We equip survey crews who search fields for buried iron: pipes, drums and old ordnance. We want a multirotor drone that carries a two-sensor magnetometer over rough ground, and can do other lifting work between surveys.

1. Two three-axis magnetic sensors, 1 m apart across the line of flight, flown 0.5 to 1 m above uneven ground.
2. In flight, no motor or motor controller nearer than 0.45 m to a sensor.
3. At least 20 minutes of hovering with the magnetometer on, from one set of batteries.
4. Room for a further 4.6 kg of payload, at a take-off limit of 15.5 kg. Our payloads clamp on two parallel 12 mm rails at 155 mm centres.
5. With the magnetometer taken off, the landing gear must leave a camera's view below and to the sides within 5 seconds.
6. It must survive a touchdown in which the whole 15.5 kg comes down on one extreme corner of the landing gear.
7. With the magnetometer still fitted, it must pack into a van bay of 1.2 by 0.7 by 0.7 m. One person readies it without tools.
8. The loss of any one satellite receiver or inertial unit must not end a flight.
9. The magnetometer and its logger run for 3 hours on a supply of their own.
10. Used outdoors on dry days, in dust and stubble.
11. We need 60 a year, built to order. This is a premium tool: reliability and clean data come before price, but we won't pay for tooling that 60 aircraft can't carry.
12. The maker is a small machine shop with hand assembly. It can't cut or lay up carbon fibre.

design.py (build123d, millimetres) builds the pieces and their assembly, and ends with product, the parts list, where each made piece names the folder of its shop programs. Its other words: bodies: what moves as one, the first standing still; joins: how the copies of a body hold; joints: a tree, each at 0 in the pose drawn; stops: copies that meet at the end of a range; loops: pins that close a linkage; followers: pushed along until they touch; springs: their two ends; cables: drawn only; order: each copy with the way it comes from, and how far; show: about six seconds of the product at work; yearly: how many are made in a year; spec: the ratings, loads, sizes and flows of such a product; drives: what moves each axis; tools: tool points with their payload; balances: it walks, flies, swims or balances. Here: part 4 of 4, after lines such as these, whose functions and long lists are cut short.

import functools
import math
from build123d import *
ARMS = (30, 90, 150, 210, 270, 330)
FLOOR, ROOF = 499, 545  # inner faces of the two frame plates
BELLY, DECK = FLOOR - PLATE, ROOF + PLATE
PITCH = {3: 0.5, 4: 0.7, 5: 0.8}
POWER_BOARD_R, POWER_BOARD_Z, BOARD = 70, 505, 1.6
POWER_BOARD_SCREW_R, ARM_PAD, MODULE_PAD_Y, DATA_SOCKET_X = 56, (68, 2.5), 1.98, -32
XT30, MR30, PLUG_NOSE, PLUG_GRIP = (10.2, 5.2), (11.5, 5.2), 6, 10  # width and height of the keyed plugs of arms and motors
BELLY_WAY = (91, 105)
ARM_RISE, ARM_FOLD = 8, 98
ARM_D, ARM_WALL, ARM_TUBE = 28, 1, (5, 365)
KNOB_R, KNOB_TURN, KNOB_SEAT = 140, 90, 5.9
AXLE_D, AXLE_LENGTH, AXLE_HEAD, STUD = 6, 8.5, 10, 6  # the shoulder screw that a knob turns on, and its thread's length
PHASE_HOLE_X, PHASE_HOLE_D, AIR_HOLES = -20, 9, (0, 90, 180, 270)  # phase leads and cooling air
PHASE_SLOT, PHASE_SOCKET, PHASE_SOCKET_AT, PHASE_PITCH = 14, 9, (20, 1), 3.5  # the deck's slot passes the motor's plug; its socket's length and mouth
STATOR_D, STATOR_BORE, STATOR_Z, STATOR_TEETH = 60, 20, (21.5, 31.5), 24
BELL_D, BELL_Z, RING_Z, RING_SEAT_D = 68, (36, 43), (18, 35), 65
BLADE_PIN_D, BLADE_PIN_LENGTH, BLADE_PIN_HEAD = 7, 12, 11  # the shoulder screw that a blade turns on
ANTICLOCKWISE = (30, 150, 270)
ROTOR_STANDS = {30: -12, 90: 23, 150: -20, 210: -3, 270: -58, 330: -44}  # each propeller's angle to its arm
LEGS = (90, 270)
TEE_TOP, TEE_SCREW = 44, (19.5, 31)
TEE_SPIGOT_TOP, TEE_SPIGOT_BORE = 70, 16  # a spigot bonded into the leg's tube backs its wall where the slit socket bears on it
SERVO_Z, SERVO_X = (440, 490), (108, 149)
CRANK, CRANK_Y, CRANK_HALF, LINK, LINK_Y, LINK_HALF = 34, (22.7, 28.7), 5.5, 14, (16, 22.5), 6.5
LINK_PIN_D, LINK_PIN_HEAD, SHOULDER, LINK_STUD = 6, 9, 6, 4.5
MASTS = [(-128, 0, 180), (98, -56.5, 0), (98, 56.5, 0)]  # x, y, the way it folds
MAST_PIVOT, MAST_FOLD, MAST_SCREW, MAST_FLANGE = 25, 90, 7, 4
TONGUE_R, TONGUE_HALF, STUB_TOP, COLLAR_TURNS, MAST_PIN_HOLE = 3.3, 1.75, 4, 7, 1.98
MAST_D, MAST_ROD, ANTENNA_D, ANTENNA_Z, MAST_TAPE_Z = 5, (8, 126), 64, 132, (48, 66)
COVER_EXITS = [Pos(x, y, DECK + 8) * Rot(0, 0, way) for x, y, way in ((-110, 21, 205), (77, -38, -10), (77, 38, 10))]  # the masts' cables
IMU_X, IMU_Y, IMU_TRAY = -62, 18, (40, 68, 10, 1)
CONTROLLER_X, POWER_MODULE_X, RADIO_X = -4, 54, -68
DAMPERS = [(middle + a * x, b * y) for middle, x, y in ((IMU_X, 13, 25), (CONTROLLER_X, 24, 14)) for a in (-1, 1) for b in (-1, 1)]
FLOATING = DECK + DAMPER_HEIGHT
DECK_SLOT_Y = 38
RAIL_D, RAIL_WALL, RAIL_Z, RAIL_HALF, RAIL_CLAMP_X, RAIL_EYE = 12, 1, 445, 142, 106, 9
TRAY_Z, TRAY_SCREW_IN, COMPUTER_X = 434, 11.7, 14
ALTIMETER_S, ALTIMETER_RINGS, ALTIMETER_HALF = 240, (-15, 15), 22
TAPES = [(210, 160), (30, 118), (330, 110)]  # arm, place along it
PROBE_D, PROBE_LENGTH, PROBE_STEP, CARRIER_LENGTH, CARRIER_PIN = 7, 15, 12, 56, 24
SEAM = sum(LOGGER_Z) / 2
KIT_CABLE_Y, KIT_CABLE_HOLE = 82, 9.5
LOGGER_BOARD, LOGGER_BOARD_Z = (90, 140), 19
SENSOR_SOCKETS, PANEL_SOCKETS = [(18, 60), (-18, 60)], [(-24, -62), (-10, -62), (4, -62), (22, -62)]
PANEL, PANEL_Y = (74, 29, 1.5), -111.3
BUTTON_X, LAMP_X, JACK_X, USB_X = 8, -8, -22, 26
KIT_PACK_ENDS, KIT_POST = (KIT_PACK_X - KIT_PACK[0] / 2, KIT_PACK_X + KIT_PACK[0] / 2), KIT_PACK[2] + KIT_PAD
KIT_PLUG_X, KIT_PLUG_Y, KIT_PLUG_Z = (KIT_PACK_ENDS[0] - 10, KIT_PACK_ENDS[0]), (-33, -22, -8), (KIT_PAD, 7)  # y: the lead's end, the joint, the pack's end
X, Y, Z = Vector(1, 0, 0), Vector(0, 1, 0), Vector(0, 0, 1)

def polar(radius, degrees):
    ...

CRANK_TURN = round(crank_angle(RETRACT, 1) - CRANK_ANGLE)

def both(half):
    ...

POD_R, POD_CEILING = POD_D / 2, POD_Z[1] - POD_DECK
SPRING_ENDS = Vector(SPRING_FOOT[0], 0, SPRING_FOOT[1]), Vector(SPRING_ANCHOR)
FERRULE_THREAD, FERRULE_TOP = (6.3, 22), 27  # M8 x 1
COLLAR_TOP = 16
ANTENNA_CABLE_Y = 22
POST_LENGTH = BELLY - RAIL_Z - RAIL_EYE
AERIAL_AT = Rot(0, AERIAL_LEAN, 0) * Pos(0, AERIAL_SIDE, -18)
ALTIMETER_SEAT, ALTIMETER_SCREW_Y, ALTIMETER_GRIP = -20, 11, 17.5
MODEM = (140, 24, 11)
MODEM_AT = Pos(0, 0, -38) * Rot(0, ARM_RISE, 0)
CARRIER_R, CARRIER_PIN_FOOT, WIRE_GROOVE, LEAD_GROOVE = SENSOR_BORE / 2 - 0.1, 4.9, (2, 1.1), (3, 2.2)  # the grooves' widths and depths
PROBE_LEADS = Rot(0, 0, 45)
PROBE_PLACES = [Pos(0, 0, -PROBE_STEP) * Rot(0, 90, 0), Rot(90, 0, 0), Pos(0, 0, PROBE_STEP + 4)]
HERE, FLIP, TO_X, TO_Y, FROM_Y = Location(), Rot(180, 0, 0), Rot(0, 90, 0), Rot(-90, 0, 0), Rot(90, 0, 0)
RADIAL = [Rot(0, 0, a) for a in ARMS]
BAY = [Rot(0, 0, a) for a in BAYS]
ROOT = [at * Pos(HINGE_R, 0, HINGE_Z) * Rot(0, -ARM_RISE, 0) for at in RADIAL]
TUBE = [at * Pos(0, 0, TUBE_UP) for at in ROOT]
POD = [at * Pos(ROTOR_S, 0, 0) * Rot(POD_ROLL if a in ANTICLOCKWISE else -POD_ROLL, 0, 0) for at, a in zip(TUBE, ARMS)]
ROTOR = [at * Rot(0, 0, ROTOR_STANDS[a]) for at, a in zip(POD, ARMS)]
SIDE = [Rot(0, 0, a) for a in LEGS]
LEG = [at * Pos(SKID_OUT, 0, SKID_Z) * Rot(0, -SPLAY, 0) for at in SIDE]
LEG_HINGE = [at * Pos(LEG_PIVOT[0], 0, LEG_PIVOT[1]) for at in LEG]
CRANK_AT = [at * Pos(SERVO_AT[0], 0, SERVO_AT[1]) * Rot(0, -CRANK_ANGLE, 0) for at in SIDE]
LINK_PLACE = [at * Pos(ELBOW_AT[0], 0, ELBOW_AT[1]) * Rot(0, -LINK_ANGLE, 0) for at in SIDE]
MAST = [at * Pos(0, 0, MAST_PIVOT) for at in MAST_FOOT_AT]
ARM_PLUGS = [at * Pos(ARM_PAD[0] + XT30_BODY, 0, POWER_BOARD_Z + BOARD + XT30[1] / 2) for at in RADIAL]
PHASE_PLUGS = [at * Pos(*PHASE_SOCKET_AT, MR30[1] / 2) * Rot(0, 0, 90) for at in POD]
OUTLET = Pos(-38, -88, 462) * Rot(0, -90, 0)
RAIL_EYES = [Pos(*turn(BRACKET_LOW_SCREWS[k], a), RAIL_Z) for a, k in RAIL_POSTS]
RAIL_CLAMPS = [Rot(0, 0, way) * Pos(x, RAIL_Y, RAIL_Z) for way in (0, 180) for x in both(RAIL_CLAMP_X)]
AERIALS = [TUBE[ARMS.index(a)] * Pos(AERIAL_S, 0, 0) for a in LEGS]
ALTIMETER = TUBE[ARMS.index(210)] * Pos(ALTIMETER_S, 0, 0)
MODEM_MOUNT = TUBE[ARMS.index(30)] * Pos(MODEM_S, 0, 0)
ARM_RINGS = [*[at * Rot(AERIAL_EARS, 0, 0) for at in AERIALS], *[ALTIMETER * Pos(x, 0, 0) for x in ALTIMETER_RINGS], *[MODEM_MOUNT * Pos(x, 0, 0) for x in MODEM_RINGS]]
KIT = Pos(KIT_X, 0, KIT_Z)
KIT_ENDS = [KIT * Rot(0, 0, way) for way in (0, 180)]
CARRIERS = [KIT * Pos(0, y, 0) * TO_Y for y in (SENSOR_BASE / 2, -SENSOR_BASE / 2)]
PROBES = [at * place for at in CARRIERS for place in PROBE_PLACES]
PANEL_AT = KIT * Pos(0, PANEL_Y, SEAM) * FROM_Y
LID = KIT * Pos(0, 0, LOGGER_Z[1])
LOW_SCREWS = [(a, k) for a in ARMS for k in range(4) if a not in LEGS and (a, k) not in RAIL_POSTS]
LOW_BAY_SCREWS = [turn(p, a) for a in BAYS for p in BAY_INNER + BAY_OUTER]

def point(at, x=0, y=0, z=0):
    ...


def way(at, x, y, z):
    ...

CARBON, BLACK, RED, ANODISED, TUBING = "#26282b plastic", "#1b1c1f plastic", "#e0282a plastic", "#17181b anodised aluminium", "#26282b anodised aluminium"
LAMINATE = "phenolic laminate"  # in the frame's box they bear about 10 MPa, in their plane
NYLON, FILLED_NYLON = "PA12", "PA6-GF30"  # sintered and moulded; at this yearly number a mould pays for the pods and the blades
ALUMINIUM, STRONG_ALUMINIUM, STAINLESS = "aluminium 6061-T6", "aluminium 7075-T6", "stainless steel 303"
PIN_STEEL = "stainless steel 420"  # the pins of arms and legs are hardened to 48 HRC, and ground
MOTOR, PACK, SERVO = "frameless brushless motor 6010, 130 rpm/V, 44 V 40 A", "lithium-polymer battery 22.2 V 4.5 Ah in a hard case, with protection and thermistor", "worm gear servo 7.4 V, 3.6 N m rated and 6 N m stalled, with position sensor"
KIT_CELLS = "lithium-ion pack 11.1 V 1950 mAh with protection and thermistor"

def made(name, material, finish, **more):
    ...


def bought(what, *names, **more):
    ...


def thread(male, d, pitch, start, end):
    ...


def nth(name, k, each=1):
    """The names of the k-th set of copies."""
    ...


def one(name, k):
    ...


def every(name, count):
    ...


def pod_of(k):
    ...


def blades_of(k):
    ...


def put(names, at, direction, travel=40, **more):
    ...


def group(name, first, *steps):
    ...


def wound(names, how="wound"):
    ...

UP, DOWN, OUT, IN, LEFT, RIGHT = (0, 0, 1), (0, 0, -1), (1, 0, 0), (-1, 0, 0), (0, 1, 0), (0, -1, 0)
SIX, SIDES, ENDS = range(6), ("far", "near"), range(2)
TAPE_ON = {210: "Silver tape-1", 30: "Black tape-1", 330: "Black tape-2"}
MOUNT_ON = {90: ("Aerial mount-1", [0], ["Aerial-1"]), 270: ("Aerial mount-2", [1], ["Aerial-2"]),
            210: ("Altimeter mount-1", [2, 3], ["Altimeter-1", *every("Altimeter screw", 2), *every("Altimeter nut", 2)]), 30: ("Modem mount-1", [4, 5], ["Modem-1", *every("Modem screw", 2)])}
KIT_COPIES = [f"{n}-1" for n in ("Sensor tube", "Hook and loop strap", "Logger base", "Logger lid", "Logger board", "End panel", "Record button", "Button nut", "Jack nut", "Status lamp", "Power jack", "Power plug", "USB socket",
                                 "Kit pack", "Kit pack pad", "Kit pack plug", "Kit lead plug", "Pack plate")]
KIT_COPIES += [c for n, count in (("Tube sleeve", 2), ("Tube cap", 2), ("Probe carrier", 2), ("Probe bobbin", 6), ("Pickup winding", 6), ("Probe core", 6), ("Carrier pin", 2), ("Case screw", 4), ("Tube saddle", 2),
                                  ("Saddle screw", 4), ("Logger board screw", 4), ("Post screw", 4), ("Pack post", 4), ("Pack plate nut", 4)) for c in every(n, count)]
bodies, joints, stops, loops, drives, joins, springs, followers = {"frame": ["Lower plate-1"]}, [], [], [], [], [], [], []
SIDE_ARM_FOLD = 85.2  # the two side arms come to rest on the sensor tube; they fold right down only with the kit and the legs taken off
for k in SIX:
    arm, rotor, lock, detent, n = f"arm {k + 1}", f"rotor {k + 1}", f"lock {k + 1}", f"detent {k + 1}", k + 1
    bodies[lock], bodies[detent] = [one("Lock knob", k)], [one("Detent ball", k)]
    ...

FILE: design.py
# The kit is tied to both legs, so the retracts are switched off in the flight controller while it is fitted; they work once its ties are cut and it is taken off.
for k, side in enumerate(SIDES):
    leg, crank_body, link_body, axis = f"{side} leg", f"{side} crank", f"{side} link", way(SIDE[k], *RIGHT)
    bodies[leg] = [one(n, k) for n in ("Leg head", "Link pin", "Leg bolt", "Leg nut", "Leg tube", "Leg spigot", "Skid tee", "Tee bolt", "Tee lever", "Lever nut", "Skid", "Spring collar", "Spring link", "Spring link screw")]
    bodies[leg] += [*nth("Foot", k, 2), *nth("Leg bush", k, 2), one("Ring screw", 6 + k), one("Ring nut", 6 + k)]
    bodies[leg] += [f"{side.title()} kit collar-1", one("Leg tie", k), *nth("Cable tie", k, 2)] + (KIT_COPIES if side == "near" else [])
    bodies[crank_body] = [one(n, k) for n in ("Retract crank", "Crank shaft", "Servo shaft", "Cross pin", "Crank pin")]
    bodies[link_body] = [one("Retract link", k)]
    joints += [{"name": crank_body, "type": "hinge", "on": "frame", "moves": crank_body, "at": point(CRANK_AT[k], 0, CRANK_Y[1]), "axis": axis, "range": [0, CRANK_TURN], "lifted": True},
               {"name": f"{side} retract", "type": "hinge", "on": "frame", "moves": leg, "at": point(LEG_HINGE[k]), "axis": axis},  # the crank's range raises it by RETRACT
               {"name": link_body, "type": "hinge", "on": crank_body, "moves": link_body, "at": point(LINK_PLACE[k], 0, LINK_Y[1] - 2), "axis": axis}]
    loops += [{"between": [link_body, leg], "at": point(LINK_PLACE[k], LINK, LINK_Y[0] + 2), "axis": axis}]
    stops += [{"joint": crank_body, "at": 0, "between": [one("Retract crank", k), one("Crank stop", k)]}]
    drives += [{"joint": crank_body, "by": [one("Servo case", k), one("Servo shaft", k)], "rated": 3.6, "peak": 6, "speed": 45, "brake": True}]
    springs += [{"copy": one("Leg spring", k), "from": [leg, point(SIDE[k], *SPRING_ENDS[0])], "to": ["frame", point(SIDE[k], *SPRING_ENDS[1])]}]
    joins += [[c, one("Leg head", k), "press"] for c in nth("Leg bush", k, 2)] + [[c, one("Skid", k), "press"] for c in nth("Foot", k, 2)] + [[one("Leg clip", k), one("Leg pin", k), "snap"]]
    joins += [[one("Cross pin", k), one("Retract crank", k), "press"], [one("Skid tee", k), one("Leg tube", k), "clamp"], [one("Skid", k), one("Skid tee", k), "glue"], [one("Leg spigot", k), one("Leg tube", k), "glue"],
              [one("Spring collar", k), one("Leg tube", k), "clamp"], [one("Aerial", k), one("Aerial mount", k), "glue"],
              [one("Tube sleeve", k), "Sensor tube-1", "press"], [one("Tube cap", k), "Sensor tube-1", "glue"], [one("Probe carrier", k), "Sensor tube-1", "glue"],
              [one("Tube saddle", k), "Sensor tube-1", "clamp"], [one("Inertial unit", k), "Inertial tray-1", "glue"]]
    joins += [[one("Crank stop", k), one("Servo plate", k), "press"], *[[c, one("Retract housing", k), "press"] for c in (one("Cheek bush", k), *nth("Servo dowel", k, 2))],
              [one("Plate bush", k), one("Servo plate", k), "press"]]
    joins += [[one("Carrier pin", k), one("Probe carrier", k), "glue"], [one("Leg tie", k), one("Leg tube", k), "tie"]]
    joins += [[c, f"{side.title()} kit collar-1", "tie"] for c in (one("Leg tie", k), *nth("Cable tie", k, 2))]

for k in range(len(MASTS)):
    mast, mast_lock = f"mast {k + 1}", f"mast collar {k + 1}"
    bodies[mast] = [one(n, k) for n in ("Mast ferrule", "Mast rod", "Antenna base", "Satellite receiver", "Antenna cap", "Mast tape")] + nth("Mast clocking pin", k, 2)
    bodies[mast_lock] = [one("Mast collar", k)]
    joints += [{"name": mast, "type": "hinge", "on": "frame", "moves": mast, "at": point(MAST[k]), "axis": way(MAST[k], *LEFT), "range": [0, MAST_FOLD], "after": {mast_lock: 360 * COLLAR_TURNS},
                "holds_by": [one("Mast collar", k), one("Mast foot", k)]},
               {"name": mast_lock, "type": "screw", "on": mast, "moves": mast_lock, "at": point(MAST[k], 0, 0, COLLAR_TOP), "axis": [0, 0, 1], "pitch": 1, "range": [0, 360 * (FERRULE_TOP - STUB_TOP + 1)], "comes_out": True}]
    stops += [{"joint": mast, "at": at, "between": [one("Mast ferrule", k), one("Mast foot", k)]} for at in (0, MAST_FOLD)]
    stops += [{"joint": mast_lock, "at": 0, "between": [one("Mast collar", k), one("Mast foot", k)]}]
    joins += [[one("Mast pin", k), one("Mast foot", k), "press"], [one("Mast rod", k), one("Mast ferrule", k), "glue"], [one("Antenna base", k), one("Mast rod", k), "glue"],
              [one("Satellite receiver", k), one("Antenna base", k), "glue"], [one("Antenna cap", k), one("Antenna base", k), "glue"],
              *[[c, one("Mast rod", k), "glue"] for c in (one("Mast tape", k), *nth("Mast clocking pin", k, 2))]]

joins += [[one("Pin clip", k), one("Pivot pin", k), "snap"] for k in SIX] + [[one("Rail clamp", k), one("Rail", 1 - k // 2), "clamp"] for k in range(4)]
joins += [j for k in SIX for j in ([one("Probe bobbin", k), one("Probe carrier", k // 3), "glue"], [one("Pickup winding", k), one("Probe bobbin", k), "tie"], [one("Probe core", k), one("Probe bobbin", k), "glue"])]
joins += [[one("Gel damper", k), other, "glue"] for k in range(len(DAMPERS)) for other in ("Top plate-1", ("Inertial tray-1", "Flight controller-1")[k // 4])]
joins += [[c, "Tube sleeve-2", "tie"] for c in nth("Cable tie", 1, 2)]
joins += [["Power module-1", "Top plate-1", "glue"], ["Radio-1", "Lower plate-1", "glue"], ["Onboard computer-1", "Accessory plate-1", "glue"], ["Kit pack pad-1", "Logger lid-1", "glue"],
          ["Hook and loop strap-1", "Tube sleeve-2", "tie"], ["Status lamp-1", "End panel-1", "glue"], ["USB socket-1", "End panel-1", "glue"],
          ["Power plug-1", "Power jack-1", "press"], ["Kit lead plug-1", "Kit pack plug-1", "press"]]  # spring contacts hold these plugs and those of arms and motors
# Screws in tapped metal are set with medium thread locker, which no join names


def arm_steps(k):
    """Motor, pod and arm are built aside, each as a group."""
    n, pod, tube, a = k + 1, POD[k], TUBE[k], ARMS[k]
    bearing = lambda i: [one("Bearing outer ring", 2 * k + i), one("Bearing inner ring", 2 * k + i)]
    steps = [group(f"bell {n}", one("Motor bell", k), put(one("Motor shaft", k), pod, UP), put(one("Magnet ring", k), pod, DOWN), put(one("Preload washer", k), pod, DOWN),
                   put(one("Rotor spacer", 2 * k + 1), pod, DOWN)),
             group(f"motor {n}", one("Motor base", k), put(bearing(1), pod, UP), put(bearing(0), pod, DOWN), put(one("Phase grommet", k), pod, UP),
                   put([one("Stator", k), one("Stator winding", k)], pod, UP),
                   put(f"@bell {n}", pod, UP), put(one("Rotor spacer", 2 * k), pod, DOWN), put(one("Shaft clip", k), ROTOR[k], IN)),
             group(f"controller {n}", one("Speed controller", k), put(one("Phase socket", k), pod, UP), put(one("Phase plug", k), PHASE_PLUGS[k], OUT, 10)),  # plugged in below the cup, on the leads' slack
             group(f"pod {n}", pod_of(k), put(f"@motor {n}", pod, UP), put(one("Motor plate", k), pod, DOWN), put(nth("Motor screw", k, 4), pod, DOWN), put(f"@controller {n}", pod, DOWN),
                   put(one("Pod lens", k), pod, DOWN), put(one("Pod grille", k), pod, DOWN), put(nth("Grille screw", k, 3), pod, DOWN))]
    fitted = []
    if a in MOUNT_ON:
        mount, rings, load = MOUNT_ON[a]
        below = AERIALS[LEGS.index(a)] * AERIAL_AT if a in LEGS else ALTIMETER if a == 210 else MODEM_MOUNT * MODEM_AT
        steps += [group(f"mount {n}", mount, put(load[0], below, DOWN), *[put(names, below, side) for names, side in ((load[1:3], DOWN if a == 210 else UP), (load[3:], UP)) if names])]
        fitted = [put(f"@mount {n}", tube, OUT, 260), put([one("Ring screw", i) for i in rings], ARM_RINGS[rings[0]], RIGHT, 20), put([one("Ring nut", i) for i in rings], ARM_RINGS[rings[0]], LEFT)]
    return steps + [group(f"arm {n}", one("Arm root", k), put(one("Pivot bush", 2 * k), tube, RIGHT), put(one("Pivot bush", 2 * k + 1), tube, LEFT), put(one("Lock pin", k), tube, UP),
                          put(one("Root grommet", k), tube, OUT), put(one("Arm tube", k), tube, OUT), put(one("Root bolt", k), tube, RIGHT, 45), put(one("Root nut", k), tube, LEFT), *fitted, *([wound(TAPE_ON[a])] if a in TAPE_ON else []),
                          put(f"@pod {n}", tube, OUT, 45), put(nth("Pod clamp screw", k, 2), pod, RIGHT), put(nth("Pod clamp nut", k, 2), pod, LEFT))]

def leg_steps(k):
    at, side = LEG[k], SIDES[k]
    return [group(f"{side} skid", one("Skid tee", k), put(one("Skid", k), at, LEFT, 320), put(one("Foot", 2 * k), at, RIGHT), put(one("Foot", 2 * k + 1), at, LEFT),
                  put(one("Tee bolt", k), at, LEFT), put(one("Tee lever", k), at, RIGHT), put(one("Lever nut", k), at, RIGHT)),
            group(f"{side} retract", one("Retract crank", k), put(one("Retract link", k), at, RIGHT), put(one("Crank pin", k), at, RIGHT), put(one("Crank shaft", k), at, LEFT)),
            group(f"{side} servo plate", one("Servo plate", k), put(one("Plate bush", k), at, RIGHT), put(one("Crank stop", k), at, LEFT)),
            group(f"{side} servo", one("Servo case", k), put(one("Servo motor", k), at, LEFT), put(one("Servo shaft", k), at, RIGHT)),
            group(f"{side} drive", one("Retract housing", k), put([one("Cheek bush", k), *nth("Servo dowel", k, 2)], at, LEFT), put(f"@{side} retract", at, LEFT), put(f"@{side} servo plate", at, LEFT),
                  put(nth("Servo plate screw", k, 2), at, LEFT), put(f"@{side} servo", at, LEFT), put(nth("Servo screw", k, 4), at, LEFT), put(one("Cross pin", k), CRANK_AT[k], UP, 25)),
            group(f"{side} leg", one("Leg head", k), put(one("Leg bush", 2 * k), at, RIGHT), put(one("Leg bush", 2 * k + 1), at, LEFT), put(one("Leg tube", k), at, DOWN), put(one("Leg spigot", k), at, DOWN, TEE_SPIGOT_TOP),
                  put(one("Leg bolt", k), at, OUT), put(one("Leg nut", k), at, IN), put(one("Spring collar", k), at, DOWN, 230), put(one("Ring screw", 6 + k), at, RIGHT), put(one("Ring nut", 6 + k), at, LEFT),
                  put(one("Spring link", k), at, RIGHT), put(one("Spring link screw", k), at, RIGHT), put(f"{side.title()} kit collar-1", at, DOWN, 70), put(f"@{side} skid", at, DOWN, TEE_TOP),
                  wound(one("Leg tie", k), "tied"))]


def kit_steps():
    steps = [group(f"probe {k + 1}", one("Probe bobbin", k), wound(one("Pickup winding", k)), put(one("Probe core", k), PROBES[k], UP, 20)) for k in SIX]
    steps += [group(f"sensor {k + 1}", one("Probe carrier", k), *[put(f"@probe {i + 1}", PROBES[i], UP, 30) for i in range(3 * k, 3 * k + 3)]) for k in ENDS]
    steps += [group("panel", "End panel-1", put(["Record button-1", "Power jack-1", "USB socket-1"], PANEL_AT, UP), put(["Button nut-1", "Jack nut-1", "Status lamp-1"], PANEL_AT, DOWN)),
              group("lid", "Logger lid-1", put(every("Post screw", 4), HERE, DOWN), put(every("Pack post", 4), HERE, UP)),
              group("kit pack", "Kit pack-1", put("Kit pack plug-1", HERE, IN), put("Kit lead plug-1", HERE, RIGHT))]
    return steps + [group("kit", "Sensor tube-1", *[put(f"@sensor {k + 1}", KIT_ENDS[k], LEFT, 70) for k in ENDS], put(every("Carrier pin", 2), HERE, UP),
                          *[put(one("Tube sleeve", k), KIT_ENDS[k], LEFT, 370) for k in ENDS],
                          put("Hook and loop strap-1", HERE, RIGHT, 380),
                          *[put(one("Tube cap", k), KIT_ENDS[k], RIGHT) for k in ENDS],
                          put("Logger base-1", HERE, UP), put(every("Tube saddle", 2), HERE, DOWN), put(every("Saddle screw", 4), HERE, DOWN),
                          put("Logger board-1", HERE, UP), put(every("Logger board screw", 4), HERE, UP), put("@panel", HERE, UP), put("@lid", HERE, UP), put(every("Case screw", 4), HERE, DOWN),
                          put("Kit pack pad-1", HERE, UP), put("@kit pack", HERE, UP), put("Pack plate-1", HERE, UP), put(every("Pack plate nut", 4), HERE, UP), put("Power plug-1", PANEL_AT, UP))]


order = [step for k in SIX for step in arm_steps(k)] + [step for k in ENDS for step in leg_steps(k)] + kit_steps()
order += [group(f"pack {k + 1}", one("Flight pack", k), put([one("Pack button", k), *nth("Pack lamp", k, 4)], BAY[k], OUT)) for k in SIX]
order += [group(f"mast {k + 1}", one("Mast foot", k), put(one("Mast ferrule", k), HERE, UP), put(one("Mast pin", k), MAST[k], LEFT), put(one("Mast collar", k), HERE, UP)) for k in range(3)]
order += [group(f"antenna {k + 1}", one("Antenna base", k), put(one("Mast rod", k), HERE, DOWN), put(one("Mast clocking pin", 2 * k + 1), HERE, LEFT),
                put(one("Satellite receiver", k), HERE, UP), put(one("Antenna cap", k), HERE, UP)) for k in range(3)]
order += [group("power board", "Power board-1", put([*every("Pack socket", 6), *every("Arm socket", 6)], HERE, UP)),
          group("deck", "Top plate-1", put(every("Gel damper", len(DAMPERS)), HERE, UP), put("Inertial tray-1", HERE, UP),
                put([*every("Inertial unit", 2), "Flight controller-1", "Power module-1"], HERE, UP), *[put(f"@mast {k + 1}", HERE, UP) for k in range(3)], put(every("Mast screw", 6), HERE, DOWN)),
          *[group(f"rail {k + 1}", one("Rail", k), *[put(one("Rail clamp", 2 * (1 - k) + i), RAIL_CLAMPS[2 * (1 - k) + i], (2 * i - 1, 0, 0), 50) for i in ENDS],
                  *[put(one("Rail eye", i), HERE, (RAIL_EYES[i].position.X, 0, 0)) for i in range(4) if (RAIL_EYES[i].position.Y > 0) == k]) for k in ENDS],
          group("tray", "Accessory plate-1", put("Onboard computer-1", HERE, UP), put("@rail 1", HERE, UP), put("@rail 2", HERE, UP), put(every("Rail clamp screw", 4), HERE, DOWN), put(every("Rail clamp nut", 4), HERE, UP)),
          {"put": ["Lower plate-1"]}, put(every("Arm bracket", 6), HERE, UP, 60), put(every("Low bracket screw", len(LOW_SCREWS)), HERE, DOWN), put([*every("Knob stop", 6), *every("Detent spring", 6)], HERE, UP),
          *[put(one("Bracket grommet", k), RADIAL[k], IN) for k in SIX]]
for k in SIX:
    order += [put(f"@arm {k + 1}", ROOT[k], OUT), put(one("Pivot pin", k), RADIAL[k], RIGHT), put(one("Pin clip", k), ROOT[k], OUT, 10)]
order += [put(every("Pack bay", 6), HERE, UP, 60), put(every("Low bay screw", len(LOW_BAY_SCREWS)), HERE, DOWN), put(every("Board spacer", 6), HERE, UP, 60), put("@power board", HERE, UP, 60),
          put(every("Power board screw", 6), HERE, DOWN), put(every("Power board nut", 6), HERE, UP, 60), *[put(one("Arm plug", k), RADIAL[k], OUT, 20) for k in SIX], put("Radio-1", HERE, DOWN)]
for k, side in enumerate(SIDES):
    order += [put(f"@{side} drive", HERE, DOWN), put(nth("Housing screw", k, 4), HERE, DOWN, 20)]
order += [put("@deck", HERE, UP), put([*every("Top bracket screw", 24), *every("Top bay screw", 12)], HERE, UP, 120), put(every("Detent ball", 6), HERE, UP),
          put(every("Lock knob", 6), HERE, UP), put(every("Knob washer", 6), HERE, UP),
          put(every("Knob screw", 6), HERE, UP), put("Cover-1", HERE, UP, 120), put(every("Cover screw", 4), HERE, UP, 120), *[put(f"@antenna {k + 1}", HERE, UP, 90) for k in range(3)],
          *[put(one("Mast clocking pin", 2 * k), HERE, LEFT, 15) for k in range(3)], wound(every("Mast tape", 3)),
          put(every("Rail post", 4), HERE, DOWN), put("@tray", HERE, DOWN, 60), put(every("Rail screw", 4), HERE, DOWN)]
for k, side in enumerate(SIDES):
    order += [put(f"@{side} leg", LEG[k], DOWN, 30), put(one("Leg pin", k), SIDE[k], RIGHT, 55), put(one("Leg clip", k), LEG[k], OUT, 12), put(one("Link pin", k), SIDE[k], LEFT),
              put(one("Leg spring", k), SIDE[k], RIGHT)]
for k in SIX:
    order += [put(nth("Lower blade washer", k, 2), POD[k], UP), put(blades_of(k), POD[k], UP), put(nth("Upper blade washer", k, 2), POD[k], UP), put(nth("Blade wave washer", k, 2), POD[k], UP),
              put(one("Hub cap", k), POD[k], UP), put([*nth("Hub screw", k, 4), *nth("Blade screw", k, 2)], POD[k], UP)]
order += [put("Outlet plug-1", HERE, RIGHT), put("@kit", HERE, OUT, 80), wound(every("Cable tie", 4), "tied"), *[put(f"@pack {k + 1}", BAY[k], OUT, 110) for k in SIX]]

# Supply rails and what hangs on them
#   44.4 V, 25 A hovering and 120 A peak: three series pairs of flight packs, through the pack sockets to the power board; a pack's button switches them all, and their data bus goes to the flight controller.
#       Each speed controller (40 A, drawing 20 A at peak) has a red and a black 16 AWG lead with a keyed 30 A plug, and a signal lead that plugs into the flight controller.
#       The stator's three phase leads end in a keyed 30 A plug. They lie in a loop of 55 or more under the pod's deck, so the plug reaches 35 below the cup's rim, where the controller is plugged on.
#       The arms' sockets lie at the board's corners, where a hand reaches them through an empty bay.
#       The rotors have no encoder or brake; a stick command stops them, and there is no stop button.
#       The power module plugs in behind a 5 A fuse on the board; the packs' own protection guards the rest.
#   9 V 2 A, 8.5 W used, from the power module: flight controller, and through it both inertial units and the three satellite receivers.
#   7.4 V 5 A, from the power module: both retract servos; their signals come from the flight controller through the module, in the same leads.
#   18 V 3 A, 13 W used, from the power module: a red and a black lead to the radio (two aerial leads), another pair to the onboard computer, which gives 5 V to the altimeter and the modem,
#       and an outlet for payloads. The leads from the flight controller to radio and computer carry signals only.
#   11.1 V 0.5 A, from the kit's own pack: twisted pair, plug and jack to the logger board, which reads the button, lights the lamp, and drives and reads both sensors.
#   5 V 0.1 A, from a regulator on the logger board: the bridge, and through a 22 ohm ballast each sensor's three cores in parallel, at 4 V and 0.06 W a core.
#   The leads of servos, outlet, altimeter, modem and receivers have all their cores in one sheath, and each is drawn as one
def lead(d, finish, *stations):
    return {"d": d, "finish": finish, "through": [[body, point(at, *place), way(at, *heading)] for body, at, place, heading in stations]}


def along(body, at, *stations):
    return [(body, at, place, heading) for place, heading in stations]


def through_belly(arm, x, lane=0, aside=0):
    """From the deck's slot, between two packs, and out under the lower plate; the lanes lie one above another, and a pair's leads side by side."""
    side, high, out = math.copysign(1, polar(1, arm)[1]), 519 + 3 * lane, sum(BELLY_WAY) / 2 + 3 * lane
    return [("frame", HERE, (x - side * aside, side * DECK_SLOT_Y, ROOF), DOWN),
            *along("frame", Rot(0, 0, arm), ((66, aside, high), OUT), ((87, aside, high), OUT), ((out, aside, 507), DOWN), ((out, aside, BELLY), DOWN))]


SLEEVED, RED_LEAD = "black rubber", "red rubber"
BOARD_TOP, SOCKET_Z = POWER_BOARD_Z + BOARD, FLOATING + 10
cables = []
for k, a in enumerate(ARMS):
    arm, side = f"arm {k + 1}", math.copysign(1, polar(1, a)[1])
    x = CONTROLLER_X + 12 * round(polar(2, a)[0] / 1.5)
    for d, finish, y, z in ((3, RED_LEAD, -1, 0), (3, SLEEVED, 1, 0), (2, "#8a8d92 rubber", 0, 4)):
        # Each lead starts with a loop, which gives the 30 mm that folding draws out.
        if y:
            start = along("frame", ARM_PLUGS[k], ((PLUG_GRIP, y * ARM_PAD[1], 0), OUT))
            start += along("frame", RADIAL[k], ((96, 3.5 * y, 519), UP), ((96, 3.5 * y, 532), UP), ((105.5, 3.5 * y, 541.5), OUT), ((115, 4 * y, 532), DOWN), ((115, 5 * y, 525), DOWN))
        else:
            start = along("frame", HERE, ((x, side * 18, SOCKET_Z), (0, side, 0)), ((x, side * 33, ROOF), DOWN))
            start += along("frame", RADIAL[k], ((33, 0, 520), DOWN), ((42, 0, 510), OUT), ((51, 0, 519), UP), ((66, 0, 528), OUT), ((104, 0, 528), OUT))
        cables += [lead(d, finish, *start, *along("frame", RADIAL[k], ((126, 8 * y, 515 + 3 * z), OUT), ((147, 2.2 * y, 522.5 + z), (1, 0, 0.1))),
                        *along(arm, TUBE[k], ((4, 2.2 * y, -7 + z), OUT), ((20, 2.2 * y, -7 + z), OUT), ((330, 2.2 * y, z), OUT)),
                        *along(arm, POD[k], ((-42, 2.2 * y, 2 + 0.7 * z), OUT), ((-26 if y else -27, 6 * y, d / 2), OUT)))]
    for finish, lane, (dx, y) in zip((RED_LEAD, SLEEVED, "blue rubber"), (-1, 0, 1), (polar(1.6, b) for b in (-30, 90, 210))):
        r, z = PHASE_SOCKET_AT[0] + 1 + 2.2 * lane, MR30[1] / 2
        cables += [lead(2, finish, *along(arm, POD[k], ((PHASE_HOLE_X + dx, y, STATOR_Z[0] - 3), DOWN), ((PHASE_HOLE_X + dx, y, POD_CEILING), DOWN), ((*polar(r, 158), z), (*polar(1, 68), 0)),
                                          ((*polar(r, 120), z), (*polar(1, 30), 0)), ((0, r, z), OUT), ((10, r, z), OUT)),
                        (arm, PHASE_PLUGS[k], (PLUG_GRIP, -PHASE_PITCH * lane, 0), IN))]
for finish, side in ((RED_LEAD, 1), (SLEEVED, -1)):
    cables += [lead(2.4, finish, *along("frame", HERE, ((0, side * MODULE_PAD_Y, BOARD_TOP), UP), ((28, side * 43, ROOF), (0.2, 0, 1)), ((44, side * 44, DECK + 11), OUT), ((POWER_MODULE_X + 4, side * 25.5, DECK + 8), (0, -side, 0))))]
    cables += [lead(2.4, SLEEVED, *along("frame", HERE, ((CONTROLLER_X - 32, side * 12, SOCKET_Z), IN), ((IMU_X + 17, side * 14, SOCKET_Z), IN)))]
cables += [lead(2.4, SLEEVED, *along("frame", HERE, ((POWER_MODULE_X - 14, 0, DECK + 8), IN), ((CONTROLLER_X + 32, 0, FLOATING + 4), IN))),
           lead(2, "#8a8d92 rubber", *along("frame", HERE, ((DATA_SOCKET_X, 0, BOARD_TOP), UP), ((-26, -42, ROOF), UP), ((CONTROLLER_X - 16, -21, FLOATING + 15), LEFT)))]
for k, (x, y, _) in enumerate(MASTS):
    mast, at, hole = f"mast {k + 1}", Pos(x, y, DECK + MAST_PIVOT), COVER_EXITS[k]
    inside = along("frame", HERE, ((CONTROLLER_X - 26, 21, FLOATING + 15), LEFT), ((-52, 42, DECK + 18), IN), ((-88, 40, DECK + 9), (-1, -0.4, 0))) if k == 0 else \
        along("frame", HERE, ((CONTROLLER_X + 24, math.copysign(21, y), FLOATING + 16), (0, y, 0)), ((44, math.copysign(34, y), DECK + 20), OUT))
    beside = (0, 1) if k == 0 else (0, -math.copysign(1, y))
    cables += [lead(2.6, SLEEVED, *inside, ("frame", hole, (-8, 0, 0), OUT), ("frame", hole, (2, 0, 0), OUT), ("frame", at, (0, 12 * beside[1], 6), UP),
                    *along(mast, at, ((0, 4 * beside[1], 45), UP), ((0, 4 * beside[1], 92), UP), ((-ANTENNA_CABLE_Y, 0, ANTENNA_Z - 8), UP), ((-ANTENNA_CABLE_Y, 0, ANTENNA_Z - 2.5), UP)))]
for k, a in enumerate((150, 330)):
    side = 1 - 2 * k
    cables += [lead(2.4, "#e2702a rubber", ("frame", HERE, (POWER_MODULE_X - 12, side * 25.5, DECK + 4), (0, side, 0)), ("frame", HERE, (30 if k else 14, side * 38, DECK + 7), IN), *through_belly(a, 18 if k else -24),
                    *along("frame", SIDE[k], ((80, 72, 478), (1, -0.2, -0.3)), ((SERVO_X[0] - 8, 50, 474), (1, -0.4, 0)), ((SERVO_X[0] + 7, 47, 474), OUT)))]
    arm, aerial = f"arm {ARMS.index(LEGS[k]) + 1}", AERIALS[k] * AERIAL_AT
    cables += [lead(2, SLEEVED, *along("frame", HERE, ((RADIO_X + 24, side * 21, BELLY - 10.5), (0, side, 0)), ((-42, side * 100, 492), (0, side, 0)), ((-42, side * 140, 493), (0, side, 0)), ((-34, side * 178, 480), (0.2, side, 0))),
                    (arm, TUBE[ARMS.index(LEGS[k])], (80, 0, -ARM_D / 2 - 1.2), OUT), (arm, TUBE[ARMS.index(LEGS[k])], (125, *polar(ARM_D / 2 + 1.2, -45)), OUT), (arm, aerial, (-8.5, 0, -28), OUT))]
for finish, aside in ((RED_LEAD, -0.85), (SLEEVED, 0.85)):  # 18 V to radio and computer
    outlet = lambda side: along("frame", HERE, ((POWER_MODULE_X - 14, side * 12 + aside, DECK + 7), IN), ((33 + side * aside, side * 19, DECK + 7), (0, side, 0)))
    cables += [lead(1.6, finish, *outlet(-1), ("frame", HERE, (24, -31 + aside, DECK + 4), IN), *through_belly(210, 0, -1, aside), ("frame", HERE, (RADIO_X - 24 + aside, -21, BELLY - 10.5), LEFT)),
               lead(1.6, finish, *outlet(1), *through_belly(30, 29, -1, -aside), *along("frame", HERE, ((56, 54 + aside, 464), (-1, 0, -0.7)), ((COMPUTER_X + 30 - aside, 31.5, TRAY_Z + 19), RIGHT)))]
cables += [lead(2.4, SLEEVED, ("frame", HERE, (CONTROLLER_X - 24, -18, SOCKET_Z), RIGHT), *through_belly(210, -28, 1), ("frame", HERE, (RADIO_X - 12, -21, BELLY - 10.5), LEFT)),
           lead(2.4, RED_LEAD, ("frame", HERE, (POWER_MODULE_X - 6, -25.5, DECK + 11), RIGHT), ("frame", HERE, (10, -44, DECK + 9), IN), *through_belly(210, -18),
                ("frame", HERE, (-62, -72, 486), (1, -1, 0)), ("frame", OUTLET, (PLUG_GRIP, 0, 0), IN)),
           lead(2.4, SLEEVED, ("frame", HERE, (CONTROLLER_X + 24, 18, SOCKET_Z), LEFT), *through_belly(30, 20), *along("frame", HERE, ((66, 52, 466), (-0.5, 0, -1)), ((COMPUTER_X + 42, 31.5, TRAY_Z + 19), RIGHT))),
           lead(3, "white rubber", *along("frame", HERE, ((COMPUTER_X - 54.5, -20, TRAY_Z + 19), IN), ((-140, -48, 466), (-1, -0.5, 0)), ((-205, -105, 480), (-1, -0.7, 0.7))),
                ("arm 4", TUBE[3], (TAPES[0][1], 0, -ARM_D / 2 - 2.2), OUT), ("arm 4", ALTIMETER, (-ALTIMETER_HALF, 0, ALTIMETER_SEAT - 6), OUT)),
           lead(3.4, SLEEVED, *along("frame", HERE, ((COMPUTER_X + 18, -31.5, TRAY_Z + 19), RIGHT), ((COMPUTER_X + 18, -52, TRAY_Z), DOWN), ((70, -14, 376), (1, 0.7, -0.25)), ((126, 28, 390), (0.6, 0.4, 0.7)),
                                     ((160, 64, 474), (0.45, 0.45, 1))),
                ("arm 1", TUBE[0], (TAPES[1][1], 0, -ARM_D / 2 - 2.4), OUT), ("arm 1", MODEM_MOUNT * MODEM_AT, (-MODEM[0] / 2, 0, -MODEM[2] / 2), OUT)),
           lead(5, SLEEVED, *along("frame", HERE, ((COMPUTER_X - 30, -31.5, TRAY_Z + 19), RIGHT), ((COMPUTER_X - 30, -52, TRAY_Z - 4), (0.1, 0, -1)), ((36, -36, 325), (0.1, 0, -1)), ((8, -52, 258), (-0.85, -0.5, 0)),
                                   ((-20, -68, 310), UP), ((COMPUTER_X - 6, -54, TRAY_Z - 6), (0.2, 0, 1)), ((COMPUTER_X - 6, -31.5, TRAY_Z + 19), LEFT)))]  # spare lead for payloads, plugged in at both ends

KIT_BODY, LOGGER_TOP, SPLICE = "near leg", LOGGER_BOARD_Z + BOARD, 8
for at, side, (x, y) in zip(CARRIERS, (1, -1), SENSOR_SOCKETS):
    cables += [lead(2.5, "#8a8d92 rubber", (KIT_BODY, at * PROBE_LEADS, (0, 3, -side * CARRIER_LENGTH / 2), (0, 0, -side)), *along(KIT_BODY, KIT, ((1.6 * side, KIT_CABLE_Y + 16 * side, -4), (0, -side, 0)),
                                               ((1.6 * side, KIT_CABLE_Y, 6), UP), ((1.6 * side, KIT_CABLE_Y, 24), UP), ((x / 2, (KIT_CABLE_Y + y) / 2, 42), (x, y - KIT_CABLE_Y, 0)), ((x, y, LOGGER_TOP), DOWN)))]
# Each probe has two enamelled leads from its pickup and two from its core, each spliced to its own core of the sensor's cable, which is glued to the carrier; its twelve cores are drawn as one
for at, inward in zip(CARRIERS, (-1, 1)):
    for i, place in enumerate(PROBE_PLACES):
        x, z, end = i - 1, place.position.Z, inward * CARRIER_LENGTH / 2
        for dz in both(0.3):
            cables += [lead(0.3, "copper", *along(KIT_BODY, at * PROBE_LEADS, ((0, PROBE_D / 2 - 0.3, z + dz), LEFT), ((0, CARRIER_R - 3.5, z + dz), LEFT), ((x, CARRIER_R - 1.6 + dz, z + 2.5 * inward), (0, 0, inward)),
                                                  ((x, CARRIER_R - 1.6 + dz, end), (0, 0, inward)), ((0.4 * x, 2.65 + 0.6 * dz, end + inward * SPLICE), (0, 0, inward))))]
        for dz in both(0.3):
            if i < 2:
                first = ((-45, 1), (225, -1))[i]
                rim = [((*polar(CARRIER_R - 0.8, a), z + dz), (*polar(first[1], a + 90), 0)) for a in range(first[0] + 15 * first[1], 90 - 15 * first[1], 35 * first[1])]
                out = [((*polar(PROBE_LENGTH / 2, first[0]), z + dz), (*polar(1, first[0]), 0)), *rim, ((x / 2, CARRIER_R - 0.7 + dz, z + 3 * inward), (0, 0, inward))]
            else:
                out = [((dz, 0, z + PROBE_LENGTH / 2), UP), ((dz, 4, CARRIER_LENGTH / 2 + 2), LEFT)] + [((x / 2, CARRIER_R - 0.7 + dz, CARRIER_LENGTH / 2 - 2), DOWN)] * (inward < 0)
            along_groove = [((x / 2, CARRIER_R - 0.7 + dz, end), (0, 0, inward))] * (i < 2 or inward < 0)
            cables += [lead(0.3, "copper", *along(KIT_BODY, at * PROBE_LEADS, *out, *along_groove, ((0.4 * x, 3.35 + 0.6 * dz, end + inward * SPLICE), (0, 0, inward))))]
for (x, deep), (sx, sy) in zip(((JACK_X, 11.5), (LAMP_X, 5), (BUTTON_X, 14.5), (USB_X, 8.5)), PANEL_SOCKETS):
    for finish, dx in ((RED_LEAD, -1), (SLEEVED, 1)) if x != USB_X else (("#8a8d92 rubber", 0),):
        cables += [lead(1.3 if dx else 2.6, finish, *along(KIT_BODY, KIT, ((x + dx, PANEL_Y + deep, SEAM), LEFT), ((sx + dx, sy - 12, SEAM + 3), LEFT), ((sx + dx, sy, LOGGER_TOP), DOWN)))]
for finish, back, z in ((RED_LEAD, 3, 5.5), ("#e2702a rubber", 5, 4.5), (SLEEVED, 7, 3.5)):  # from the pack's protection board to its plug
    x = KIT_PACK_ENDS[0] - back
    cables += [lead(1.2, finish, *along(KIT_BODY, LID, ((KIT_PACK_ENDS[0], 19 + back / 2, 9), IN), ((x - 1, 13, z + 2), RIGHT), ((x, KIT_PLUG_Y[2], z), RIGHT)))]
TWIST = Edge.make_spline([(sum(KIT_PLUG_X) / 2, KIT_PLUG_Y[0], 59), (-52.5, -48, 59), (-52, -80, 58), (-46, -118, 62), (-32, -144, 52), (JACK_X, -143, 36), (JACK_X, PANEL_Y - PANEL[2] - 15, SEAM)], tangents=[(0, -1, 0), (0, 1, 0)])
for finish, phase in ((RED_LEAD, 0), (SLEEVED, 180)):
    strand = [TWIST @ (i / 24) + Plane((0, 0, 0), x_dir=(TWIST % (i / 24)).cross(Z + X / 5), z_dir=TWIST % (i / 24)).from_local_coords((*polar(0.8, phase + 90 * i), 0)) for i in range(25)]
    cables += [lead(1.4, finish, *[(KIT_BODY, KIT, tuple(p), tuple(strand[min(i + 1, 24)] - strand[max(i - 1, 0)])) for i, p in enumerate(strand)])]

SPIN = {f"rotor {k + 1}": 1 if a in ANTICLOCKWISE else -1 for k, a in enumerate(ARMS)}
FOLDING = {k + 1: SIDE_ARM_FOLD if ARMS[k] in LEGS else ARM_FOLD for k in SIX}
UNLOCKED = {**{f"lock {n}": KNOB_TURN for n in FOLDING}, **{f"rotor {n}": 90 - ROTOR_STANDS[ARMS[n - 1]] for n in FOLDING},
            **{f"blade {n}{b}": angle for n in FOLDING for b, angle in (("a", 84), ("b", -84))}, **{f"mast collar {k}": 360 * COLLAR_TURNS for k in (1, 2, 3)}}
FOLDED = {**{f"fold {n}": angle for n, angle in FOLDING.items()}, **{f"mast {k}": MAST_FOLD for k in (1, 2, 3)}}
product = {
    "name": "Magnetometer survey hexacopter",
    "yearly": 60,
    "pieces": {
        **made("Lower plate", LAMINATE, CARBON), **made("Top plate", LAMINATE, CARBON), **made("Accessory plate", LAMINATE, CARBON), **made("Pack plate", LAMINATE, BLACK),
        **made("Arm tube", STRONG_ALUMINIUM, TUBING), **made("Leg tube", STRONG_ALUMINIUM, TUBING), **made("Skid", STRONG_ALUMINIUM, TUBING), **made("Rail", STRONG_ALUMINIUM, TUBING),
        **made("Mast rod", STRONG_ALUMINIUM, ANODISED), **made("Sensor tube", STRONG_ALUMINIUM, TUBING),
        **made("Arm bracket", ALUMINIUM, ANODISED), **made("Arm root", ALUMINIUM, ANODISED), **made("Motor base", ALUMINIUM, ANODISED), **made("Motor bell", ALUMINIUM, ANODISED),
        **made("Hub cap", ALUMINIUM, ANODISED), **made("Retract housing", ALUMINIUM, ANODISED), **made("Retract crank", ALUMINIUM, ANODISED), **made("Retract link", ALUMINIUM, ANODISED),
        **made("Servo plate", ALUMINIUM, ANODISED), **made("Leg head", ALUMINIUM, ANODISED), **made("Mast foot", ALUMINIUM, ANODISED), **made("Motor plate", "aluminium 5052-H32", "aluminium"), **made("Board spacer", ALUMINIUM, "aluminium"),
        **made("Mast ferrule", STRONG_ALUMINIUM, ANODISED, threads=[thread(True, 8, 1, [0, 0, FERRULE_THREAD[0]], [0, 0, FERRULE_THREAD[1]])]),
        **made("Mast collar", "acetal (POM)", BLACK, threads=[thread(False, 8, 1, [0, 0, STUB_TOP], [0, 0, COLLAR_TOP])]),
        **made("Rail post", STRONG_ALUMINIUM, ANODISED, threads=[thread(True, 3, 0.5, [0, 0, POST_LENGTH + 1.5], [0, 0, POST_LENGTH + 8])]),
        **made("Inertial tray", "aluminium 5052-H32", "aluminium"), **made("Pivot pin", PIN_STEEL, "stainless steel"), **made("Motor shaft", STAINLESS, "stainless steel"),
        **made("Crank shaft", STAINLESS, "stainless steel"), **made("Cheek bush", "phosphor bronze", "bronze"), **made("Plate bush", "phosphor bronze", "bronze"),
        **made("Leg pin", PIN_STEEL, "stainless steel"), **made("Leg bush", "phosphor bronze", "bronze"),
        **made("Pivot bush", "phosphor bronze", "bronze"), **made("Rotor spacer", "brass C360", "brass"), **made("Leg spring", "stainless steel 304", "stainless steel"),
        **made("Detent spring", "stainless steel 304", "stainless steel"),
        **made("Anticlockwise blade", FILLED_NYLON, "#2b2d31 plastic"), **made("Clockwise blade", FILLED_NYLON, "#2b2d31 plastic"),
        **made("Foot", "rubber EPDM", "#3c3c3e rubber"), **made("Tube sleeve", "rubber EPDM", "black rubber"),
        **made("Pod", FILLED_NYLON, BLACK), "Nose pod": {"folder": "pod", "material": FILLED_NYLON, "finish": RED}, **made("Pod grille", NYLON, BLACK), **made("Pod lens", "resin", "white plastic"),
        **made("Lock knob", NYLON, RED), **made("Pack bay", NYLON, BLACK), **made("Cover", NYLON, "#23262d plastic"), **made("Skid tee", ALUMINIUM, ANODISED), **made("Leg spigot", ALUMINIUM, "aluminium"), **made("Tee lever", NYLON, RED),
        **made("Spring collar", NYLON, BLACK), **made("Spring link", "acetal (POM)", BLACK), **made("Antenna base", NYLON, BLACK), **made("Antenna cap", NYLON, "white plastic"),
        **made("Rail eye", NYLON, BLACK), **made("Rail clamp", NYLON, "#e8c21a plastic"), **made("Aerial mount", NYLON, BLACK), **made("Altimeter mount", NYLON, BLACK), **made("Modem mount", NYLON, BLACK),
        **made("Logger base", NYLON, BLACK), **made("Logger lid", NYLON, BLACK), **made("Tube saddle", NYLON, BLACK), **made("End panel", "acrylic", BLACK),
        **made("Far kit collar", NYLON, BLACK), **made("Near kit collar", NYLON, BLACK), **made("Tube cap", "ABS", BLACK), **made("Probe carrier", LAMINATE, "#8a5a32 plastic"), **made("Probe bobbin", "ABS", BLACK),
        **made("Power board", "FR4", "green"), **made("Logger board", "FR4", "green"),
        **bought(MOTOR, "Stator", finish="grey steel", material="steel", grams=52), **bought(MOTOR, "Stator winding", finish="#2e1d16 paint", material="copper", grams=34),
        **bought(MOTOR, "Magnet ring", finish="#2a2e38 paint", material="steel", grams=52),
        **bought("BEARING 688", "Bearing outer ring", "Bearing inner ring"),
        **bought("sinusoidal speed controller 44 V 40 A with heat sink and lamp", "Speed controller", finish="#202428 paint", material="aluminium", grams=42),
        **bought(PACK, "Flight pack", finish="#24262b plastic", material="plastic", grams=593), **bought(PACK, "Pack button", finish="#a9adb3 plastic", material="plastic", grams=1),
        **bought(PACK, "Pack lamp", finish="white plastic", material="plastic", grams=0.1),
        **bought("blade connector 60 A for flight packs", "Pack socket", finish=BLACK, material="plastic", grams=9),
        **bought("XT30PW-F right-angle socket, keyed, 30 A", "Arm socket", finish="#e8c21a plastic", material="plastic", grams=1.5),
        **bought("XT30U-M plug, keyed, 30 A", "Arm plug", finish="#e8c21a plastic", material="plastic", grams=1),
        **bought("XT30U-F plug, keyed, 30 A", "Outlet plug", finish="#e8c21a plastic", material="plastic", grams=1),
        **bought("MR30PW right-angle socket, three poles, keyed, 30 A", "Phase socket", finish="#e8c21a plastic", material="plastic", grams=1.5),
        **bought("MR30 plug, three poles, keyed, 30 A", "Phase plug", finish="#e8c21a plastic", material="plastic", grams=1.5),
        **bought("self-adhesive silicone gel damper 10 x 10 x 6", "Gel damper", finish="#d8d8d0 rubber", material="silicone", grams=0.6),
        **bought("self-adhesive foam pad 88 x 44 x 1.5, squeezed to 1", "Kit pack pad", finish="black rubber", material="foam", grams=0.5),
        **bought(SERVO, "Servo case", finish=BLACK, material="aluminium", grams=62), **bought(SERVO, "Servo motor", finish="#c4c8c6 paint", material="steel", grams=45),
        **bought(SERVO, "Servo shaft", finish="steel", material="stainless steel", grams=5),
        **bought("flight controller with inertial unit 9 V 5 W", "Flight controller", finish="#3a3d42 paint", material="aluminium", grams=66),
        **bought("inertial unit 9 V 1 W", "Inertial unit", finish="#3a3d42 paint", material="aluminium", grams=40),
        **bought("power module 52 V in, 18 V 3 A, 9 V 2 A and 7.4 V 5 A out, fused", "Power module", finish="#3a3d42 paint", material="aluminium", grams=45),
        **bought("radio link 2.4 GHz 18 V 8 W", "Radio", finish="#2a2c30 paint", material="aluminium", grams=70),
        **bought("aerial 2.4 GHz", "Aerial", finish=BLACK, material="plastic", grams=12),
        **bought("satellite receiver with patch antenna and compass 5 V 0.5 W", "Satellite receiver", finish="#d9c9a8 plastic", material="ceramic", grams=22),
        **bought("onboard computer 18 V 3 W", "Onboard computer", finish="#2a2c30 paint", material="aluminium", grams=180),
        **bought("laser altimeter 5 V 1 W", "Altimeter", finish=BLACK, material="plastic", grams=35),
        **bought("telemetry modem with aerial 5 V 1 W", "Modem", finish="#2c2e33 plastic", material="plastic", grams=40, threads=[thread(False, 3, 0.5, [x, 0, 0], [x, 0, -7]) for x in both(25)]),
        **bought(KIT_CELLS, "Kit pack", finish="#cfd3d8 plastic", material="plastic", grams=130), **bought(KIT_CELLS, "Kit pack plug", finish="white plastic", material="plastic", grams=2),
        **bought("push button 12 mm 24 V 1 A", "Record button", finish="#e8381e plastic", material="plastic", grams=5, threads=[thread(True, 12, 0.75, [0, 0, 0], [0, 0, -10])]),
        **bought("panel nut M12 x 0.75", "Button nut", finish="brass", material="brass", grams=1, threads=[thread(False, 12, 0.75, [0, 0, 0], [0, 0, 2])]), **bought("ISO4035 M8x1", "Jack nut", finish="brass"),
        **bought("LED 3", "Status lamp"), **bought("JACK 5.5x2.1", "Power jack"), **bought("DC plug 5.5 x 2.1", "Power plug", finish=BLACK, material="plastic", grams=3),
        **bought("keyed plug for the kit's pack, 3 A", "Kit lead plug", finish=BLACK, material="plastic", grams=1),
        **bought("panel USB socket", "USB socket", finish=BLACK, material="plastic", grams=2),
        **bought("enamelled copper wire 0.05", "Pickup winding", finish="copper", material="copper", grams=1),
        **bought("fluxgate drive coil 5 V 0.1 W, wound on a core of cobalt amorphous ribbon", "Probe core", finish="#d8d8d0 plastic", material="plastic", grams=0.3),
        **bought("cable tie 4.8 x 160", "Cable tie", "Leg tie", finish=BLACK, material="nylon", grams=1), **bought("hook and loop strap 16 wide", "Hook and loop strap", finish="#1c1c1c fabric", material="fabric", grams=3),
        **bought("fabric tape 20 wide", "Silver tape", finish="#c9ccd0 plastic", material="fabric", grams=1), **bought("fabric tape 20 wide", "Black tape", finish=BLACK, material="fabric", grams=1),
        **bought("insulating tape 18 wide", "Mast tape", finish=BLACK, material="plastic", grams=0.2),
        **bought("low-head shoulder screw 6 x 6, M4, class 12.9, with locking patch", "Crank pin", "Link pin", finish="blackened steel", material="steel", grams=2.5,
                 threads=[thread(True, 4, PITCH[4], [0, 0, -SHOULDER], [0, 0, -SHOULDER - LINK_STUD])]),
        **bought("low-head shoulder screw 6 x 8.5, M5, class 12.9, with locking patch", "Knob screw", finish="blackened steel", material="steel", grams=4,
                 threads=[thread(True, 5, PITCH[5], [0, 0, -AXLE_LENGTH], [0, 0, -AXLE_LENGTH - STUD])]),

        **bought("low-head shoulder screw 7 x 12, M5, class 12.9, with locking patch", "Blade screw", finish="blackened steel", material="steel", grams=5.6,
                 threads=[thread(True, 5, PITCH[5], [0, 0, -BLADE_PIN_LENGTH], [0, 0, -BLADE_PIN_LENGTH - STUD])]),
        **bought("hardened dowel pin ISO 8734 3 x 12", "Servo dowel", finish="steel", material="hardened steel", grams=0.7),
        **bought("hardened dowel pin ISO 8734 4 x 12", "Crank stop", finish="steel", material="hardened steel", grams=1.2),
        **bought("brass dowel pin 1.5 x 6", "Mast clocking pin", "Carrier pin", finish="brass", material="brass", grams=0.1), **bought("BALL 4", "Detent ball"),
        **bought("hardened dowel pin ISO 8734 3 x 12", "Knob stop", finish="steel", material="hardened steel", grams=0.7),
        **bought("hardened dowel pin ISO 8734 4 x 12", "Lock pin", finish="steel", material="hardened steel", grams=1.2),
        **bought("nylon hexagon spacer M3 x 12", "Pack post", finish=BLACK, material="nylon", grams=0.3, threads=[thread(False, 3, 0.5, [0, 0, 0], [0, 0, KIT_POST])]),
        **bought("ISO7380 M3x6", "Mast screw"),
        **bought("ISO7380 M3x8", "Top bracket screw", "Low bracket screw", "Modem screw", "Servo screw"), **bought("ISO7380 M3x10", "Motor screw"),
        **bought("ISO4762 M3x12", "Housing screw"), **bought("ISO7380 M3x14", "Power board screw", "Servo plate screw"), **bought("ISO7380 M3x16", "Hub screw"), **bought("ISO7380 M3x20", "Rail clamp screw"),
        **bought("ISO7380 M3x20", "Post screw", finish="brass"), **bought("ISO7380 M3x25", "Rail screw", "Altimeter screw"), **bought("ISO7380 M3x35", "Leg bolt"), **bought("ISO4762 M3x40", "Root bolt"),
        **bought("ISO4762 M3x14", "Ring screw"), **bought("ISO4762 M3x16", "Pod clamp screw"), **bought("ISO4017 M4x25", "Tee bolt"),
        **bought("TAPPING 2.9x9.5", "Top bay screw", "Low bay screw", "Spring link screw"), **bought("TAPPING 2.9x13", "Cover screw"),
        **bought("TAPPING 2.9x13", "Case screw", "Saddle screw", finish="brass"), **bought("TAPPING 2.2x9.5", "Grille screw"), **bought("TAPPING 2.2x6.5", "Logger board screw", finish="brass"),
        **bought("ISO10511 M3", "Power board nut", "Root nut", "Leg nut", "Pod clamp nut", "Ring nut", "Rail clamp nut", "Altimeter nut"),
        **bought("ISO4032 M3", "Pack plate nut", finish="brass"), **bought("ISO4032 M4", "Lever nut"),
        **bought("ISO2338 3x20", "Cross pin"), **bought("ISO2338 2x8", "Mast pin"), **bought("DIN6799 3.2", "Pin clip"), **bought("DIN6799 6", "Shaft clip", "Leg clip"),
        **bought("wave spring washer 10 x 6.2, 1.2 free, 20 N at 0.6", "Knob washer", finish="stainless steel", material="spring steel", grams=0.1),
        **bought("rubber grommet for a 16 hole", "Bracket grommet", finish="black rubber", material="rubber", grams=0.3), **bought("long rubber grommet for a 16 hole", "Root grommet", finish="black rubber", material="rubber", grams=0.7),
        **bought("rubber grommet for a 9 hole", "Phase grommet", finish="black rubber", material="rubber", grams=0.2),
        **bought("nylon washer 13 x 7.2 x 0.5", "Lower blade washer", "Upper blade washer", finish="white plastic", material="nylon", grams=0.1),
        **bought("wave spring washer 12 x 7.2, 1.2 free, 50 N at 0.6", "Blade wave washer", finish="stainless steel", material="spring steel", grams=0.2),
        **bought("wave spring washer 11 x 8.2, 1.2 free, 20 N at 0.6", "Preload washer", finish="stainless steel", material="spring steel", grams=0.1),
    },
    "bodies": bodies, "joins": joins, "joints": joints, "stops": stops, "loops": loops, "springs": springs, "followers": followers, "drives": drives, "cables": cables, "order": order,
    "tools": [{"on": "Rail-1", "at": [0, 0, RAIL_Z], "payload_kg": 4.6}],  # what the 15.5 kg limit leaves; it hangs on both rails
    "balances": True,
    "show": [{"move": UNLOCKED, "seconds": 0.5}, {"move": FOLDED, "seconds": 0.9}, {"move": dict.fromkeys(FOLDED, 0), "seconds": 0.9}, {"move": dict.fromkeys(UNLOCKED, 0), "seconds": 0.5},
             *[{"move": {name: 360 * turns * sense for name, sense in SPIN.items()}, "seconds": 1.3, "steady": True} for turns in (1, 3, 7)]],
    "spec": {"grams": 10900, "volts": 44.4, "watts": 1100,
             "loads": [{"on": "Motor bell-1", "newtons": 50, "way": way(POD[0], *UP), "at": point(POD[0], 0, 0, BELL_Z[1])}]},  # one rotor's peak thrust
}
